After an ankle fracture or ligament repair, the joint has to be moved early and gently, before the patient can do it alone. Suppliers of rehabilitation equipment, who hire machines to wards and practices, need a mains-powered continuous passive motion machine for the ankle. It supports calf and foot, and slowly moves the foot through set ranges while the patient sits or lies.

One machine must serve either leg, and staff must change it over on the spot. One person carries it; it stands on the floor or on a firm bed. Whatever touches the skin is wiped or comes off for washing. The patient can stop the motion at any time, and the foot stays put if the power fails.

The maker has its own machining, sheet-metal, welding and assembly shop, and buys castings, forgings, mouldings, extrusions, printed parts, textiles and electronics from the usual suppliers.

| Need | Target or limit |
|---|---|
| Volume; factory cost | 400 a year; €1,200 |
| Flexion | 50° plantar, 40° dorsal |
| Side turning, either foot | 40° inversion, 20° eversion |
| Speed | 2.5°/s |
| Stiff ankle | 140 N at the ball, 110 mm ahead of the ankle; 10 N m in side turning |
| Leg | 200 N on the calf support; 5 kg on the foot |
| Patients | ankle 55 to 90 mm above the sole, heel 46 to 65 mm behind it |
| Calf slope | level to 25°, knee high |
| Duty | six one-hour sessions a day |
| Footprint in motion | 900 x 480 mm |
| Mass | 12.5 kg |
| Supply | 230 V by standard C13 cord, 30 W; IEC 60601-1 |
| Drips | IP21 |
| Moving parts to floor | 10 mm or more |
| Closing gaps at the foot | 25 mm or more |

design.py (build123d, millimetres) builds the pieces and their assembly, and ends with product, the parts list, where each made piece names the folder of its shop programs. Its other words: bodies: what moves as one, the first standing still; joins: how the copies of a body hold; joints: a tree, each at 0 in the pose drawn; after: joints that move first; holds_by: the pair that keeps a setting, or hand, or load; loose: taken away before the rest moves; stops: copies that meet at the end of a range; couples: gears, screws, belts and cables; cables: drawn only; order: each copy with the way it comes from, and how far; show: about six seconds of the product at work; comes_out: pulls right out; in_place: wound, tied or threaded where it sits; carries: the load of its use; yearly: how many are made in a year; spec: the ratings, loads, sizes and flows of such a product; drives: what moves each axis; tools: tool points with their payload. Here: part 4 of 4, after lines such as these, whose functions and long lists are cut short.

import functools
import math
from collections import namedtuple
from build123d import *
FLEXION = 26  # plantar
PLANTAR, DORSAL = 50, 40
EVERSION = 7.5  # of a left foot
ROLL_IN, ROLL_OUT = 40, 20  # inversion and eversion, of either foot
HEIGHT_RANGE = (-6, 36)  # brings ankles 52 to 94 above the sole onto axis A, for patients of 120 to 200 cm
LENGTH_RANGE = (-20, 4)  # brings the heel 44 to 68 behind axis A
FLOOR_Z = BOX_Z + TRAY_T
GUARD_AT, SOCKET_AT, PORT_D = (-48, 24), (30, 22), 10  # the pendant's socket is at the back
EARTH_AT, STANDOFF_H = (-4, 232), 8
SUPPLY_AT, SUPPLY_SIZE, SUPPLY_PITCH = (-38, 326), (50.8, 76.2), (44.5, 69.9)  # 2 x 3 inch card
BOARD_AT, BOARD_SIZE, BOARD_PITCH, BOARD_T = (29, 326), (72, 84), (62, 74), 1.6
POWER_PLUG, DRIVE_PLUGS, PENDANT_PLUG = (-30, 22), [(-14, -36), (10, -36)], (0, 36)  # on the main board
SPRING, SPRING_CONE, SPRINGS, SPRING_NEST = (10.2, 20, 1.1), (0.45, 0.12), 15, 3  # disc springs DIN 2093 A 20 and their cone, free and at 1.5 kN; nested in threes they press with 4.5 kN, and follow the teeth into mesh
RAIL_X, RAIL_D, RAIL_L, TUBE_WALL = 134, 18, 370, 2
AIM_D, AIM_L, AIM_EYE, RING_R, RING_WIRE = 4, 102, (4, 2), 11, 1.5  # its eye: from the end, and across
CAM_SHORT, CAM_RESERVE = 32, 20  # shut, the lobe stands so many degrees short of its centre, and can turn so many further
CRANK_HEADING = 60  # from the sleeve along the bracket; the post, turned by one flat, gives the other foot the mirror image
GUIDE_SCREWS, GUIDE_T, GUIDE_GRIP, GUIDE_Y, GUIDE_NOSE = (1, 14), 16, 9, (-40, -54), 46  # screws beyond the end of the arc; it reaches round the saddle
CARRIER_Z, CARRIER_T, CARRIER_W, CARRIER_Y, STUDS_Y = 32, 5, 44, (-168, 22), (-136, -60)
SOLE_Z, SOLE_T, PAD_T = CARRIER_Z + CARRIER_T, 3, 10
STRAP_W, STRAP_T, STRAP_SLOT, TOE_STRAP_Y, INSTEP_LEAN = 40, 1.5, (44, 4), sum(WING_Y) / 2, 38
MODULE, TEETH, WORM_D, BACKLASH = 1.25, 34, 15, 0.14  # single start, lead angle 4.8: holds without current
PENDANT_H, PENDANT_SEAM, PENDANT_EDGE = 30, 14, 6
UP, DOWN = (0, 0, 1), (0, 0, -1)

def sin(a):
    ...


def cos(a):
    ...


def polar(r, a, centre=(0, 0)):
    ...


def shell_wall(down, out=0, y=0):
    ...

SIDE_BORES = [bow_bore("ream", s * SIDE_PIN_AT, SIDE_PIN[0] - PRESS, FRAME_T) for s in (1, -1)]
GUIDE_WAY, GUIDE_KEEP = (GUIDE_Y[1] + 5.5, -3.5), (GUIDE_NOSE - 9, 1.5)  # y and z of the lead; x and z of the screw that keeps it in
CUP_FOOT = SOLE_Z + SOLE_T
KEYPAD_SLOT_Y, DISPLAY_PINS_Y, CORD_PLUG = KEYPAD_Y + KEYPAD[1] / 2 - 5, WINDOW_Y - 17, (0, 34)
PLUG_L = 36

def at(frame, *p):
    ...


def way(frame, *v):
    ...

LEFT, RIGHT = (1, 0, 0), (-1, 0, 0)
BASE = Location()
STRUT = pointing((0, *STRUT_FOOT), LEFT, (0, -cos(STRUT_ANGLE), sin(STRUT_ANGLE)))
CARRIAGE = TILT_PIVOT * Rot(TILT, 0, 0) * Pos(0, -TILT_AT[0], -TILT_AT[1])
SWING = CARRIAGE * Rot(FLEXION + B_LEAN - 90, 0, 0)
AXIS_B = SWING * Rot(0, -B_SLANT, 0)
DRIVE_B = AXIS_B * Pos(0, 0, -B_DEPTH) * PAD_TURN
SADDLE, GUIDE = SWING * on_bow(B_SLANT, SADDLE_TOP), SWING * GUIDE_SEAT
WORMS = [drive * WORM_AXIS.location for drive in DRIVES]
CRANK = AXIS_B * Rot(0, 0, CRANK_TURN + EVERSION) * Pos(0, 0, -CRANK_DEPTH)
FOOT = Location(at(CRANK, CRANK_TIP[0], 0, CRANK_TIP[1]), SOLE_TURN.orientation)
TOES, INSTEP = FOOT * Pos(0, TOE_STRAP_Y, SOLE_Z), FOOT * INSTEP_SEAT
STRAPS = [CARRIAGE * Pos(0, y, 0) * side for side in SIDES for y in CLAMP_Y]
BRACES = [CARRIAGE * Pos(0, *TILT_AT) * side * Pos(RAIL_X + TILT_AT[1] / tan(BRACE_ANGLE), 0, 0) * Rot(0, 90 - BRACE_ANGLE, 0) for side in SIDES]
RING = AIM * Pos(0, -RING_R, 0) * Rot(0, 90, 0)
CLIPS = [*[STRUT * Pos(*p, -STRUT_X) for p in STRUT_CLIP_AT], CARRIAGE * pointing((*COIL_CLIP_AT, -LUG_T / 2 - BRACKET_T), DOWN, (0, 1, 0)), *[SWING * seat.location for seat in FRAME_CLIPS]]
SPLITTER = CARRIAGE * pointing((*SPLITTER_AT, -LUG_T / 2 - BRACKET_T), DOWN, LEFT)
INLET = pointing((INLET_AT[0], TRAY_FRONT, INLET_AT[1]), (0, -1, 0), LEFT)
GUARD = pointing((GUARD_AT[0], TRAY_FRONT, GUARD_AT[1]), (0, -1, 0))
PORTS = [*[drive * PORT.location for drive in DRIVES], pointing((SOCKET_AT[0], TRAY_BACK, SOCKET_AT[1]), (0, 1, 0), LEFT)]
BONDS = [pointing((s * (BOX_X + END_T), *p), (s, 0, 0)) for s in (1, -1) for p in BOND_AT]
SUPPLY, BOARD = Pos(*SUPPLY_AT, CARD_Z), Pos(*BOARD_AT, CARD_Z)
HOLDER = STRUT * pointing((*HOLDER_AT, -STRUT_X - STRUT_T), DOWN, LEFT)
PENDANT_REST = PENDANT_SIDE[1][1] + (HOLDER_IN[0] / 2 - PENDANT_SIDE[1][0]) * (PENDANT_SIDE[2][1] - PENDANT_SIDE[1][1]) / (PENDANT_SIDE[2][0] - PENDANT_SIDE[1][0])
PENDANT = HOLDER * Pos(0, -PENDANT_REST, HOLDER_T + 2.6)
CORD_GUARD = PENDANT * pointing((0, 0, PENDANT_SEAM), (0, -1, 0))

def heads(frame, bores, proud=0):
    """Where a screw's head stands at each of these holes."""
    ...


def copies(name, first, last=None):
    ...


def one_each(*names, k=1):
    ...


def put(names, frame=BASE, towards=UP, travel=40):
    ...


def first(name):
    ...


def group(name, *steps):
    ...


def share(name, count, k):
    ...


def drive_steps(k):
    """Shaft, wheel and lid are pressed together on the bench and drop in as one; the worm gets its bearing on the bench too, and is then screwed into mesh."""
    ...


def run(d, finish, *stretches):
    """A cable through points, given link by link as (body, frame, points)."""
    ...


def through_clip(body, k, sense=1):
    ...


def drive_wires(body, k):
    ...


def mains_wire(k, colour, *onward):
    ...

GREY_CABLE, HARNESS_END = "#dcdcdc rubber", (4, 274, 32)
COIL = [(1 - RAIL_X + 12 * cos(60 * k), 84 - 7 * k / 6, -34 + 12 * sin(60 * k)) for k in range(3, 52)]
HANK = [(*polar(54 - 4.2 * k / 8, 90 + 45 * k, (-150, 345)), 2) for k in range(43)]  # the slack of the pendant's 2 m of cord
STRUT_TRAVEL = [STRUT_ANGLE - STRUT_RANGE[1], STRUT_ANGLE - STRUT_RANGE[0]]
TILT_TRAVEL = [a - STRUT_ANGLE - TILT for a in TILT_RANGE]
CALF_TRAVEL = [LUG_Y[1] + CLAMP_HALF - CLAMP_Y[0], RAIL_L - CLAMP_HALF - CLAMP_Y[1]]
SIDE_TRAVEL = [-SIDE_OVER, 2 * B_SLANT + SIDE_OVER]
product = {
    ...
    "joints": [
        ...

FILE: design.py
        {"name": "inversion", "type": "hinge", "on": "saddle", "moves": "foot bracket", "at": at(CRANK, 0, 0, 0), "axis": way(AXIS_B, *UP), "range": [-ROLL_IN - EVERSION, ROLL_OUT - EVERSION]},
        {"name": "inversion worm", "type": "hinge", "on": "saddle", "moves": "inversion worm", "at": at(WORMS[1], 0, 0, 0), "axis": way(WORMS[1], *UP)},
        {"name": "plate height", "type": "slide", "on": "foot bracket", "moves": "carrier", "at": at(FOOT, 0, 0, 0), "axis": way(FOOT, *UP), "range": HEIGHT_RANGE, "holds_by": ["Height knob-1", "Post-1"]},
        {"name": "plate length", "type": "slide", "on": "carrier", "moves": "sole", "at": at(FOOT, 0, STUDS_Y[0], SOLE_Z), "axis": way(FOOT, 0, 1, 0), "range": LENGTH_RANGE, "holds_by": ["Length knob-1", "Carrier-1"]},
    ],
    "stops": [
        *[{"joint": "strut", "at": a, "between": ["Stop pin-1", "Foot disc-1"]} for a in STRUT_TRAVEL],
        *[{"joint": "tilt", "at": a, "between": ["Stop pin-2", "Tilt disc-1"]} for a in TILT_TRAVEL],
        *[{"joint": "calf", "at": y, "between": pair} for y, pair in zip(CALF_TRAVEL, (["Strap clamp-3", "Drive lug-1"], ["Strap clamp-2", "Rail plug-1"]))],
        *[{"joint": f"cam {k}", "at": -CAM_RESERVE, "between": one_each("Clamp cam", "Strap clamp", k=k)} for k in range(1, 5)],
        *[{"joint": "side", "at": a, "between": ["Saddle cap-1", f"Side pin-{k}"]} for k, a in enumerate(SIDE_TRAVEL, 1)],
        *[{"joint": "plate height", "at": z, "between": ["Height knob-1", "Post-1"]} for z in HEIGHT_RANGE],
        *[{"joint": "plate length", "at": y, "between": ["Sole stud-1", "Carrier-1"]} for y in LENGTH_RANGE],
    ],
    "couples": [{"follows": f"{joint} worm", "drive": joint, "ratio": TEETH, "between": one_each("Worm", "Worm wheel", k=k)} for k, joint in enumerate(("flexion", "inversion"), 1)],
    # 2.2 N m x 34 x 0.36 = 26.9 N m, 14.2 rpm / 34 = 2.5 degrees a second; the shunts set the peaks, and the controller holds B to 10 N m, and to 15 at most while it lifts foot and plate (4.9 N m).
    # A moves the stiff ankle (15.4 N m) and lifts the foot and the swing frame with all on it (9.4 N m). At 26 N m the teeth carry 1220 N, with a flank pressure of 500 MPa (DIN 3996); CuSn12Ni bears 520.
    "drives": [
        {"joint": "flexion", "by": ["Gearmotor-1", "Gearmotor shaft-1"], "rated": 26, "peak": 30, "speed": 2.5},
        {"joint": "inversion", "by": ["Gearmotor-2", "Gearmotor shaft-2"], "rated": 15, "peak": 16, "speed": 2.5},
    ],
    "tools": [{"on": "Sole pad-1", "at": at(FOOT, 0, -70, CUP_FOOT + STRAP_T + PAD_T), "payload_kg": 5}],  # the foot's share of the leg; the whole 20 kg bear on the calf shell
    "carries": [{"on": ["Calf shell-1"], "newtons": 200}],
    # Mains 100 to 240 V, 1 A: inlet with two fuses and switch -> supply; earth -> stud in the tray.
    # 24 V, 1.9 A: supply -> main board J1 -> relay K1 -> bridges U3 (motor A, J2) and U4 (motor B, J3), each 0.41 A rated; their shunts limit A to 0.45 A and B to 0.25 A.
    # 5 V, 0.5 A: converter U2 -> controller U1, watchdog U5, both potentiometers (J2, J3 -> ADC), both Hall sensors (J2, J3 -> counters) and the pendant (J4).
    # J2 and J3 -> twelve-core harness -> splitter -> six-core leads -> M8 plug of each drive: two cores to the motor, 5 V and ground to both sensors, wiper and pulse.
    # A wiper works between 1.8 and 3.2 V; with any of its three cores broken it reads near 0 or 5 V, and U1 drops K1.
    # U1 also counts each motor's turns, and drops K1 when count and wiper differ by 2 degrees of the output.
    # J4 -> M8 socket -> cord -> pendant board: 5 V, ground, data, start and run. The start key pulls K1 in, which then holds itself by its own contact.
    # The stop key, a broken keypad tail, a pulled plug or the watchdog drops K1; it takes the 24 V off both bridges, and stays off until start is pressed again.
    # U1 reads the start key and the contact of K1: it ramps the motors up once K1 is in, and drives nothing if the contact stays shut with the coil off.
    # There are no brakes and no fan: the worms hold by themselves.
    "cables": [
        run(6, GREY_CABLE, ("base", BASE, HARNESS_END, (-8, 272, 30), (-24, 268, 26), (-42, 262, 24), (GUARD_AT[0], 244, GUARD_AT[1])), ("base", GUARD, (0, 0, -6), (0, 0, 34)), ("base", BASE, (-54, 152, 36), (-64, 140, 70)),
            ("struts", STRUT, (90, 45, -70), (104, 12, -73)), through_clip("struts", 1), through_clip("struts", 2), ("struts", STRUT, (250, -14, -68), (280, -40, -62)),
            ("carriage", CARRIAGE, (-66, 128, -88), (-96, 127, -64), (-128, 127, -58), (-156, 127, -48)), ("carriage", SPLITTER, (14, -5, 20), (14, -5, 11))),
        run(4, GREY_CABLE, ("carriage", SPLITTER, (10, 13, 6), (10, 16, 6)), ("carriage", CARRIAGE, (-172, 97, -19), (-174, 94, -27), (-175, 90, -32)), ("carriage", PORTS[0], (0, 0, PLUG_L + 3), (0, 0, PLUG_L))),
        run(4, GREY_CABLE, ("carriage", SPLITTER, (18, 13, 6), (18, 18, 5.5)), through_clip("carriage", 3, -1), ("carriage", CARRIAGE, *COIL, (-122, 20, -30)), ("swing frame", SWING, (-104, 12, -6), (-107, -4, -11)),
            through_clip("swing frame", 4, -1), ("swing frame", SWING, (-110, 3, -56), (-114, 15, -71), (-124, 15, -85), (-127.4, 7, -102)), through_clip("swing frame", 5, -1),
            ("swing frame", SWING, (-127, 10, -155), (-119, 24, -182), (-110, 21, -196)), through_clip("swing frame", 6, -1),
            ("swing frame", GUIDE, (-46, -22, 11.5), (-47, -40, 7), (-36, GUIDE_WAY[0] - 1, 0), (-26, GUIDE_WAY[0], -2.5), *[(x, *GUIDE_WAY) for x in (-14, 10, GUIDE_KEEP[0], GUIDE_NOSE + 3)]), ("swing frame", SWING, (2, -60, -232), (22, -98, -214)),
            ("saddle", PORTS[1], (0, 0, PLUG_L + 14), (0, 0, PLUG_L))),
        *drive_wires("carriage", 1), *drive_wires("saddle", 2),
        mains_wire(0, "#9acd32 plastic", ("base", BASE, (13, 275, 17), (3, 272, 12), (EARTH_AT[0], 260, FLOOR_Z + 1.8), (EARTH_AT[0], EARTH_AT[1] + 17, FLOOR_Z + 1.8))),
        *[mains_wire(k, colour, ("base", BASE, (x, 280, z), (0, 280, z), (-24, 280, z), (SUPPLY_AT[0] + s, 283, 29), (SUPPLY_AT[0] + s, 289, 33)), ("base", SUPPLY, (s, -33, 11.6)))
          for k, x, z, s, colour in ((1, 21, 20, 3, "brown plastic"), (2, 30, 15, -3, "blue plastic"))],
        *[run(1.8, colour, ("base", SUPPLY, (s, 34, 11.6), (s + 2, 34 + s, 20)), ("base", BOARD, (-38, 24 + s, 20), *[(POWER_PLUG[0], POWER_PLUG[1] + s, z) for z in (12, BOARD_T)])) for s, colour in ((-1.25, "red plastic"), (1.25, "black plastic"))],
        *[run(3, "grey plastic", ("base", BASE, HARNESS_END), ("base", BOARD, (x - 3, y - 8, 20), (x, y, 12), (x, y, BOARD_T))) for x, y in DRIVE_PLUGS],
        run(3, "grey plastic", ("base", BOARD, (*PENDANT_PLUG, BOARD_T), (*PENDANT_PLUG, 12), (0, 43, 15)), ("base", PORTS[2], (0, 0, -11), (0, 0, -7.5))),
        run(4, GREY_CABLE, ("base", PORTS[2], (0, 0, PLUG_L), (0, 0, PLUG_L + 6)), ("base", BASE, (8, 456, 6), (-50, 440, 2), (-110, 405, 2), *HANK, (-180, 325, 6.5), (-164, 292, 6.5), (-136, 262, 3), (-114, 215, 2), (-112, 120, 2), (-110, 50, 12), (-106, 34, 50)),
            ("pendant", CORD_GUARD, (0, 0, 44), (0, 0, 32), (0, 0, -5)),
            ("pendant", PENDANT, (0, 14, PENDANT_SEAM + 6), (0, 30, PENDANT_SEAM + 6), (*CORD_PLUG, PENDANT_SEAM + BOARD_T))),
        run(1, "grey plastic", ("pendant", PENDANT, (0, KEYPAD_SLOT_Y, PENDANT_H - 1), (0, KEYPAD_SLOT_Y, PENDANT_SEAM + BOARD_T))),
        run(1.5, "nickel", ("aiming pin", RING, (0, -RING_R, 0)), ("carriage", CARRIAGE, (150, 2, -62), (143, 22, -66), (137, 40, -40), *[(RAIL_X + 10 * sin(a), 50 + a / 120, -10 * cos(a)) for a in range(45, 406, 45)])),  # the aiming pin's chain, looped round the rail
    ],
    "order": [
        first("Floor loop-1"),
        *[{"put": [f"Box end-{k}"], "path": [(-s * 12, 0, 0), (0, 0, 60)]} for k, s in ((1, 1), (2, -1))],
        put("Foot axle-1", BASE, LEFT, 170), put("Lock disc-1", BASE, LEFT, 20), put("Foot disc-1", BASE, RIGHT, 20), put("Box tray-1", BASE, DOWN, 50), put("Cover bridge-1", travel=10),
        put([*copies("Standoff", 1, 8), "Earth stud-1", *copies("Box foot", 1, 2)], BASE, DOWN, 15), put(copies("Clinch nut", 1, 2), BASE, (0, -1, 0), 6), put(copies("Foot", 1, 5), BASE, DOWN, 12),
        put("Earth tag-1"), put("Earth nut-1"), *[put(f"{name}-{k}", place, UP, 12) for name in ("Bond washer", "Bond screw") for k, place in enumerate(BONDS, 1)],
        put("Mains inlet-1", INLET, UP, 45), {"put": copies("Receptacle", 1, 3), "path": [(0, 32, 0), (0, 0, 55)]},
        put("Bend guard-1", GUARD, UP, 10), put("Pendant socket-1", PORTS[2], UP, 12), put("Socket nut-1", PORTS[2], DOWN, 8),
        put(["Power supply-1", "Main board-1"], travel=55), put(copies("Board screw", 1, 8), travel=55),
        put("Box cover-1", travel=60), put(copies("Lock screw", 1, 2)), put(copies("Cover washer", 1, 2)), put(copies("Thumb screw", 1, 2)), put(copies("Box screw", 1, 2), BASE, (0, 1, 0), 15),
        group("carriage", first("Cross tube-1"), put("Lock disc-2", BASE, LEFT, 10), put("Tilt disc-1", BASE, RIGHT, 10),
              *[put(f"{name}-{k}", BRACES[k - 1], UP, 20) for name in ("Brace", "Rail") for k in (1, 2)], put(copies("Eye", 1, 2), CARRIAGE, (0, -1, 0), 20), put("Drive lug-1", BASE, RIGHT, 15),
              put("Bush-1", BASE, RIGHT, 20), put("Bush-2", BASE, LEFT, 20)),
        group("right strut", first("Right strut-1"), put("Tilt bolt-1", BASE, LEFT, 20), put(copies("Stop pin", 1, 2), BASE, RIGHT, 15)),
        put("@right strut", BASE, RIGHT, 25), put("@carriage", BASE, LEFT, 201), put("Left strut-1", BASE, LEFT, 25),
        *[put(f"{name}-{k}", BASE, side, 25) for name in ("Foot cap", "Foot screw") for k, side in ((1, LEFT), (2, RIGHT))],
        *[put(name, BASE, LEFT, 39) for name in ("Lever washer-1", *copies("Lever spring", 1, SPRINGS), "Clamp lever-1")],
        *drive_steps(1), *drive_steps(2),
        group("swing frame", first("Swing frame-1"), *[put(f"Side pin-{k}", place, UP, 15) for k, place in enumerate(heads(SWING, SIDE_BORES), 1)]),
        put("@swing frame", SWING, DOWN, 40), put("Pivot pin-1", BASE, LEFT, 40), put("Pivot nut-1", BASE, RIGHT, 10), put("@drive 1", BASE, RIGHT, 40), put("Shaft washer-1", BASE, LEFT, 15), put("Shaft screw-1", BASE, LEFT, 20),
        put("Drive bracket-1", CARRIAGE, RIGHT, 70), put(copies("Bracket screw", 1, 2), BASE, RIGHT, 20), put(copies("Lug screw", 1, 2), CARRIAGE, DOWN, 20),
        group("drive with saddle", first("@drive 2"), put("Drive dowel-1", DRIVE_B, DOWN, 15), put("Saddle-1", DRIVE_B, DOWN, 10)),
        put("@drive with saddle", DRIVE_B, UP, 12), put("Saddle cap-1", DRIVE_B, DOWN, 10), put(copies("Seat screw", 1, 2), DRIVE_B, DOWN, 42), put("Wing knob-1", DRIVE_B, DOWN, 15),
        group("bracket", first("Foot bracket-1"), put("Sleeve-1", FOOT, (*polar(-1, CRANK_HEADING), 0), 20)),
        put("Shaft seal-1", DRIVE_B, UP, 15), put("@bracket", DRIVE_B, UP, 10), put("Hub washer-1", DRIVE_B, UP, 10), put("Hub screw-1", DRIVE_B, UP, 20),
        group("toe strap", first("Toe strap-1"), put(copies("Hook tape", 1, 2), TOES, (0, 1, 0), 45)),
        group("instep strap", first("Instep strap-1"), put(copies("Instep tab", 1, 2), INSTEP, (0, 1, 0), 45)),
        group("sole", first("Sole plate-1"), put(copies("Sole stud", 1, 2), FOOT, UP, 25), put("Heel cup-1", FOOT, UP, 30), put(copies("Cup rivet", 1, 2), FOOT, LEFT, 12), put(copies("Cup rivet", 3, 4), FOOT, RIGHT, 12),
              put("Pad tape-1", FOOT, UP, 70), put("Sole pad-1", FOOT, UP, 70), *[{"put": [strap], "in_place": "threaded"} for strap in ("@toe strap", "@instep strap")]),
        group("foot plate", first("Carrier-1"), put("Post-1", FOOT, DOWN, 10), put("@sole", FOOT, UP, 25), put(["Length knob-1", "Slide washer-1"], FOOT, DOWN, 16), put("Slide nut-1", FOOT, DOWN, 16)),
        put("@foot plate", FOOT, UP, 70), put("Height knob-1", FOOT, (0, -1, 0), 12),
        put(copies("Strap clamp", 1, 1) + copies("Strap clamp", 3, 3), CARRIAGE, (0, 1, 0), 175), put(["Strap clamp-2", "Strap clamp-4"], CARRIAGE, (0, 1, 0), 65), put(copies("Rail plug", 1, 2), CARRIAGE, (0, 1, 0), 20),
        group("calf support", first("Calf shell-1"), {"put": copies("Calf strap", 1, 4), "in_place": "threaded"}, *[put(share("Shell rivet", 2, k), place * shell_wall(0).location, UP, 12) for k, place in enumerate(STRAPS, 1)]),
        put("@calf support", CARRIAGE, UP, 110), put(copies("Clamp cam", 1, 4), CARRIAGE, UP, 30), put(copies("Cam pin", 1, 4), CARRIAGE, (0, 1, 0), 40),
        *[put(f"{name}-{k}", place, UP, 12) for name in ("Cable clip", "Clip screw") for k, place in enumerate(CLIPS, 1)],
        put("Cable splitter-1", SPLITTER, UP, 15), put("Splitter screw-1", SPLITTER, UP, 60), put("Cable guide-1", SWING, (0, -1, 0), 15), put([*copies("Guide screw", 1, 2), "Keeper screw-1"], SWING, (0, -1, 0), 50),
        group("aiming pin", first("Aiming pin-1"), {"put": ["Key ring-1"], "in_place": "opened"}), put("@aiming pin", BASE, LEFT, AIM_L),
        put("Pendant holder-1", HOLDER, UP, 10), put(copies("Holder screw", 1, 2), HOLDER, UP, 45),
        group("pendant face", first("Pendant front-1"), put(["Pendant window-1", "Keypad-1"], PENDANT, UP, 10)),
        group("pendant", first("Pendant back-1"), *[put(name, PENDANT, UP, 20) for name in ("Pendant board-1", "Display-1", "Cord guard-1", "@pendant face")], put(copies("Pendant screw", 1, 6), PENDANT, DOWN, 30)),
        put("@pendant", HOLDER, (0, 1, 0), PENDANT_REST + 40), *[put(f"Plug-{k}", place, UP, 12) for k, place in enumerate(PORTS, 1)],
    ],
    "show": [
        {"move": {"flexion": -DORSAL - FLEXION, "inversion": -EVERSION}, "seconds": 2},
        {"move": {"flexion": -FLEXION, "inversion": ROLL_OUT - EVERSION}, "seconds": 1.3},
        {"move": {"flexion": PLANTAR - FLEXION, "inversion": -ROLL_IN - EVERSION}, "seconds": 1.8},
        {"move": {"flexion": 0, "inversion": 0}, "seconds": 1.3},
    ],
    "spec": {"size": [780, 420, None], "grams": 11000, "volts": 230, "watts": 30, "ip": 21,
             "loads": [{"on": "Sole plate-1", "newtons": 140, "way": way(FOOT, *DOWN), "at": at(FOOT, 0, -110, SOLE_Z + SOLE_T)}]},  # a stiff ankle, at the ball of the foot
}
